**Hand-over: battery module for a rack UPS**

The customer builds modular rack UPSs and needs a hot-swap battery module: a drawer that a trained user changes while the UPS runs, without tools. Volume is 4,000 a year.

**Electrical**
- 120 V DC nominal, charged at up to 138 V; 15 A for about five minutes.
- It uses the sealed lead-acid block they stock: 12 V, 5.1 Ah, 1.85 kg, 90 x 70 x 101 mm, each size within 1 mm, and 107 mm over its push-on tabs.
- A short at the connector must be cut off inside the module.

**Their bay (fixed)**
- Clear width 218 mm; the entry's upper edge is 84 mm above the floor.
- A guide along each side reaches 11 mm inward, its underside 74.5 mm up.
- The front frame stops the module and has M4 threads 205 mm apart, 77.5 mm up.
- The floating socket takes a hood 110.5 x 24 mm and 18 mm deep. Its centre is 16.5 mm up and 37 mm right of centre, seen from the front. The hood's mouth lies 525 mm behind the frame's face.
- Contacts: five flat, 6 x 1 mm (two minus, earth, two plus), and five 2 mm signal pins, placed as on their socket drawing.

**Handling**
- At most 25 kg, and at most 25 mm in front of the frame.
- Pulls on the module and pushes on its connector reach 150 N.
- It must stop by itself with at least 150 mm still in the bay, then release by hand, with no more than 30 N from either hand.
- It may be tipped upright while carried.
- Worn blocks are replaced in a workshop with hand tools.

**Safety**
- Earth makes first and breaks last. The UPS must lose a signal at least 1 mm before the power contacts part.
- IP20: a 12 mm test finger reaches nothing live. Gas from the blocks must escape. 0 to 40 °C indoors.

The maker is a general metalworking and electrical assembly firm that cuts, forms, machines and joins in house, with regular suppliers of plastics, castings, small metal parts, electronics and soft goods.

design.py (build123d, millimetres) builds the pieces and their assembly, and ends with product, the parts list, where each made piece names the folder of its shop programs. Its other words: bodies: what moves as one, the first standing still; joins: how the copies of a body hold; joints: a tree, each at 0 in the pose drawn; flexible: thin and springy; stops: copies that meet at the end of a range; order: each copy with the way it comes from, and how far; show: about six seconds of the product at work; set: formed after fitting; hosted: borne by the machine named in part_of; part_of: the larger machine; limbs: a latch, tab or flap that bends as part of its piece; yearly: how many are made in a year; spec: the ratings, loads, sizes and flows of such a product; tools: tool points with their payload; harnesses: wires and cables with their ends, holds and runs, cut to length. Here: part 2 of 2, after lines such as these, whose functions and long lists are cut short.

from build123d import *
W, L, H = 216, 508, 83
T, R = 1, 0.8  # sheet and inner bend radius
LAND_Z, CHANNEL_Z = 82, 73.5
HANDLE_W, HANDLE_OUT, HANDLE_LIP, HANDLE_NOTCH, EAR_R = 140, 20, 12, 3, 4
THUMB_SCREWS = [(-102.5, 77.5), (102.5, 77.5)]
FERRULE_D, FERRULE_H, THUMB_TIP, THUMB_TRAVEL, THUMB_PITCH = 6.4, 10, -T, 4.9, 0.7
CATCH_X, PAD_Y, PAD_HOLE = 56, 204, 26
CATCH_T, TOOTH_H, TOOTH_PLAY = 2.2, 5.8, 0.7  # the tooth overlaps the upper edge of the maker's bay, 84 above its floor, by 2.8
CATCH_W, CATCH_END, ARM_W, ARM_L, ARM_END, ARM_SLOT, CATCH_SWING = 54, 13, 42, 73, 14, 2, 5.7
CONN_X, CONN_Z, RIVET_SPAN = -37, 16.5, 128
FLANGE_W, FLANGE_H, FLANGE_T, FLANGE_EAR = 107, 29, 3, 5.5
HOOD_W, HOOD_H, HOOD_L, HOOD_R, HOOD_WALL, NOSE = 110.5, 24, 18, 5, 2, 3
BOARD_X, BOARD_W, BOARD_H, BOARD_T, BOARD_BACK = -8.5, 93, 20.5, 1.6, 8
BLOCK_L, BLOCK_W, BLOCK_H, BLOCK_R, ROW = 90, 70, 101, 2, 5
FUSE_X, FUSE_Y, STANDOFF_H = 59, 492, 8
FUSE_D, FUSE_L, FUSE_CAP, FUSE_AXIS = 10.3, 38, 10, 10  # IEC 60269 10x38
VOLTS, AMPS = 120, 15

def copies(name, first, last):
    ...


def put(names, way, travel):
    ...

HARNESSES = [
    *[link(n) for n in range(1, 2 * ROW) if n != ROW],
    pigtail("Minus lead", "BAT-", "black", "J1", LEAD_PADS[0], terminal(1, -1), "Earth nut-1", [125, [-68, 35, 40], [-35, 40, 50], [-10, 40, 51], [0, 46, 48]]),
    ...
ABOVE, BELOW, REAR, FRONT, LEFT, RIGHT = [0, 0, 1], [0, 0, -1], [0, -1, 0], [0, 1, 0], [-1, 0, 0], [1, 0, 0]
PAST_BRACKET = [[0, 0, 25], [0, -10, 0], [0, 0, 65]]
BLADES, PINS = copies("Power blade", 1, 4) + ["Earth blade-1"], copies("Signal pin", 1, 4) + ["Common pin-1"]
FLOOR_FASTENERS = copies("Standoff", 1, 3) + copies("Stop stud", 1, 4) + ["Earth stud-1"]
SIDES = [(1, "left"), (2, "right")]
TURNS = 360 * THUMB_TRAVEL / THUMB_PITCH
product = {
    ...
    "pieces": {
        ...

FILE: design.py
        "Standoff": {"bought": "STANDOFF M3x8"},
        "Bracket standoff": {"bought": "STANDOFF M3x6"},
        "Clinch nut": {"bought": "CLINCH M3"},
        "Stop stud": {"bought": "STUD M4x10"},
        "Stop washer": {"bought": "ISO7089 M4"},
        "Stop nut": {"bought": "ISO10511 M4"},
        "Earth stud": {"bought": "STUD M4x10"},
        "Earth washer": {"bought": "DIN137 M4"},
        "Earth nut": {"bought": "ISO4032 M4"},
        "Rivet washer": {"bought": "ISO7089 M4"},
        "Wave washer": {"bought": "DIN137 M3"},
        "Screw M4": {"bought": "ISO7045 M4x6"},
        "Screw M3": {"bought": "ISO7045 M3x6"},
        "Board screw": {"bought": "TAPPING 2.9x9.5"},
    },
    "bodies": {"case": ["Tray-1"], **{f"{side} knob": [f"Thumb screw-{n}"] for n, side in SIDES}},
    "joins": [
        ["Cover bracket-1", "Tray-1", "weld"],  # spot welds: one at each end of the handle, two on each side wall
        *[[c, "Tray-1", "press"] for c in copies("Ferrule", 1, 2) + FLOOR_FASTENERS],  # clinched
        *[[c, "Cover-1", "press"] for c in copies("Clinch nut", 1, 2)],  # clinched
        ["Bracket standoff-1", "Cover bracket-1", "press"],  # clinched
        *[[c, "Shroud-1", "press"] for c in PINS],  # held by their knurls, not by the fit alone
        *[[c, "Connector board-1", "solder"] for c in BLADES + PINS],
        *[[c, "Fuse board-1", "solder"] for c in copies("Fuse clip", 1, 2) + copies("Board tab", 1, 2)],
        *[[c, "Fuse-1", "clamp"] for c in copies("Fuse clip", 1, 2)],
        *[[c, "Tray-1", "glue"] for c in ("Liner-1", "Side shim-1", "Side shim-2", "Fuse guard-1", "Front buffer-1", "Rear buffer-1")],
        *[[c, "Cover-1", "glue"] for c in copies("Foam pad", 1, 8)],
        *[[f"Lifting strap-{1 + n // ROW}", f"Block-{n + 1}", "glue"] for n in range(2 * ROW)],
        *[[f"Row spacer-{n}", f"Block-{n}", "glue"] for n in range(1, ROW + 1)],  # transfer tape
        ["Temperature probe-1", "Block-1", "glue"],
    ],
    # the nuts are in the bay's frame; out of it, each screw spins and slides on its spring
    "joints": [{"name": f"{side} thumb screw", "type": "screw", "on": "case", "moves": f"{side} knob", "at": [x, L, z], "axis": REAR,
                "pitch": THUMB_PITCH, "range": [0, TURNS], "hosted": True} for (_, side), (x, z) in zip(SIDES, THUMB_SCREWS)],
    "limbs": [{"name": f"{side} catch", "of": f"Catch-{n}", "at": [x, PAD_Y - ARM_L, LAND_Z - T - CATCH_T / 2], "axis": LEFT,
               "box": [[-ARM_W / 2 - 1, -ARM_L, -CATCH_T - 1], [ARM_W / 2 + 1, ARM_END + 1, TOOTH_H + 1]], "range": [0, CATCH_SWING]}
              for (n, side), x in zip(SIDES, (-CATCH_X, CATCH_X))],
    "stops": [{"joint": f"{side} thumb screw", "at": TURNS, "between": [f"Thumb screw-{n}", f"Ferrule-{n}"]} for n, side in SIDES],
    "harnesses": HARNESSES,
    "order": [
        {"put": ["Tray-1"]},
        {"group": "bracket", "steps": [{"put": ["Cover bracket-1"]}, put("Bracket standoff-1", BELOW, 10)]},
        put("@bracket", REAR, 30),
        put(FLOOR_FASTENERS, BELOW, 15),
        *[put([f"Ferrule-{n}", f"Thumb screw-{n}"], FRONT, 25) for n in (1, 2)],
        {"group": "wired board", "steps": [{"put": ["Connector board-1"]}]},  # its three leads are soldered and trimmed with both faces open
        {"group": "connector", "steps": [
            {"put": ["Shroud-1"]},
            put(PINS, REAR, 35),
            put("Blade carrier-1", FRONT, 40),
            put(BLADES, FRONT, 40),
            put("@wired board", FRONT, 20),
            put(copies("Board screw", 1, 3), FRONT, 15)]},
        put("@connector", REAR, 30),
        put(copies("Blind rivet", 5, 6), REAR, 25),
        put("Liner-1", ABOVE, 90),
        put("Side shim-1", RIGHT, 10),
        put("Side shim-2", LEFT, 10),
        put("Front buffer-1", REAR, 20),
        put("Rear buffer-1", FRONT, 20),
        # each row is linked on the bench, lowered by its strap clear of its buffer, and pushed home by its stop
        {"group": "left row", "steps": [{"put": ["Block-1"]}, *[put(c, FRONT, 20) for c in copies("Block", 2, 5)],
                                        put("Lifting strap-1", BELOW, 80), put(copies("Row spacer", 1, ROW), RIGHT, 20)]},
        {"put": ["@left row"], "path": [[0, -1, 0], [0, 0, 90]]},
        *[put(names, ABOVE, 90) for names in ("Row stop-1", copies("Stop washer", 1, 2), copies("Stop nut", 1, 2), "Earth washer-1", "Earth nut-1")],
        put("Temperature probe-1", REAR, 10),
        {"group": "right row", "steps": [{"put": ["Block-6"]}, *[put(c, REAR, 20) for c in copies("Block", 7, 10)], put("Lifting strap-2", BELOW, 80)]},
        {"put": ["@right row"], "path": [[0.3, 1, 0], [0, 0, 90]]},
        *[put(names, ABOVE, 90) for names in ("Row stop-2", copies("Stop washer", 3, 4), copies("Stop nut", 3, 4))],
        {"group": "fuse holder", "steps": [{"put": ["Fuse board-1"]}, put(copies("Fuse clip", 1, 2) + copies("Board tab", 1, 2), ABOVE, 10)]},
        # the guard's flap is held up until the fuse is in
        *[{"put": names, "path": PAST_BRACKET} for names in (["Fuse guard-1"], ["@fuse holder"], copies("Wave washer", 1, 3), copies("Screw M3", 1, 3), ["Fuse-1"])],
        {"group": "cover", "steps": [
            {"put": ["Cover-1"]},
            put(copies("Clinch nut", 1, 2), REAR, 10),
            put(copies("Catch", 1, 2), BELOW, 30),
            put(copies("Rivet washer", 1, 4), BELOW, 20),
            put(copies("Blind rivet", 1, 4), ABOVE, 15),
            put(copies("Foam pad", 1, 8), BELOW, 20)]},
        put("@cover", ABOVE, 30),
        put("Screw M3-6", ABOVE, 20),  # first, as its hole has the least play
        put(copies("Screw M4", 1, 3), REAR, 15),
        put(copies("Screw M3", 4, 5), FRONT, 25),
    ],
    "show": [
        {"move": {"left thumb screw": TURNS, "right thumb screw": TURNS}, "seconds": 2},
        {"move": {"left thumb screw": 0, "right thumb screw": 0}, "seconds": 2},
        {"move": {"left catch": CATCH_SWING, "right catch": CATCH_SWING}, "seconds": 1},
        {"move": {"left catch": 0, "right catch": 0}, "seconds": 1},
    ],
    "spec": {"size": [W, HOOD_L + L + HANDLE_OUT, LAND_Z - T + TOOTH_H], "grams": 22270, "volts": VOLTS, "amps": AMPS, "hz": 0, "ka": 0.55,
             "watts_lost": 50, "cooling": "AN", "ip": 20,
             "mates": [["Fuse-1", "fuse 10x38"], ["Fuse board-1", "holder 10x38", [FUSE_X, FUSE_Y, STANDOFF_H + BOARD_T + FUSE_AXIS], RIGHT],
                       ["Shroud-1", "drawer connector"], ["Tray-1", "2U battery bay"], ["Block-1", "F2 tab"]],
             "loads": [{"on": "Tray-1", "newtons": 150, "way": FRONT, "at": [0, L + HANDLE_OUT - T, H - HANDLE_LIP / 2]},
                       {"on": "Shroud-1", "newtons": 150, "way": FRONT, "at": [CONN_X, -FLANGE_T, CONN_Z]}],
             # both thumb screws release it, and half way out both catches
             "swap": {"pull": FRONT, "grip": "Tray-1", "release": "left catch", "live": True, "tools": False}},
}
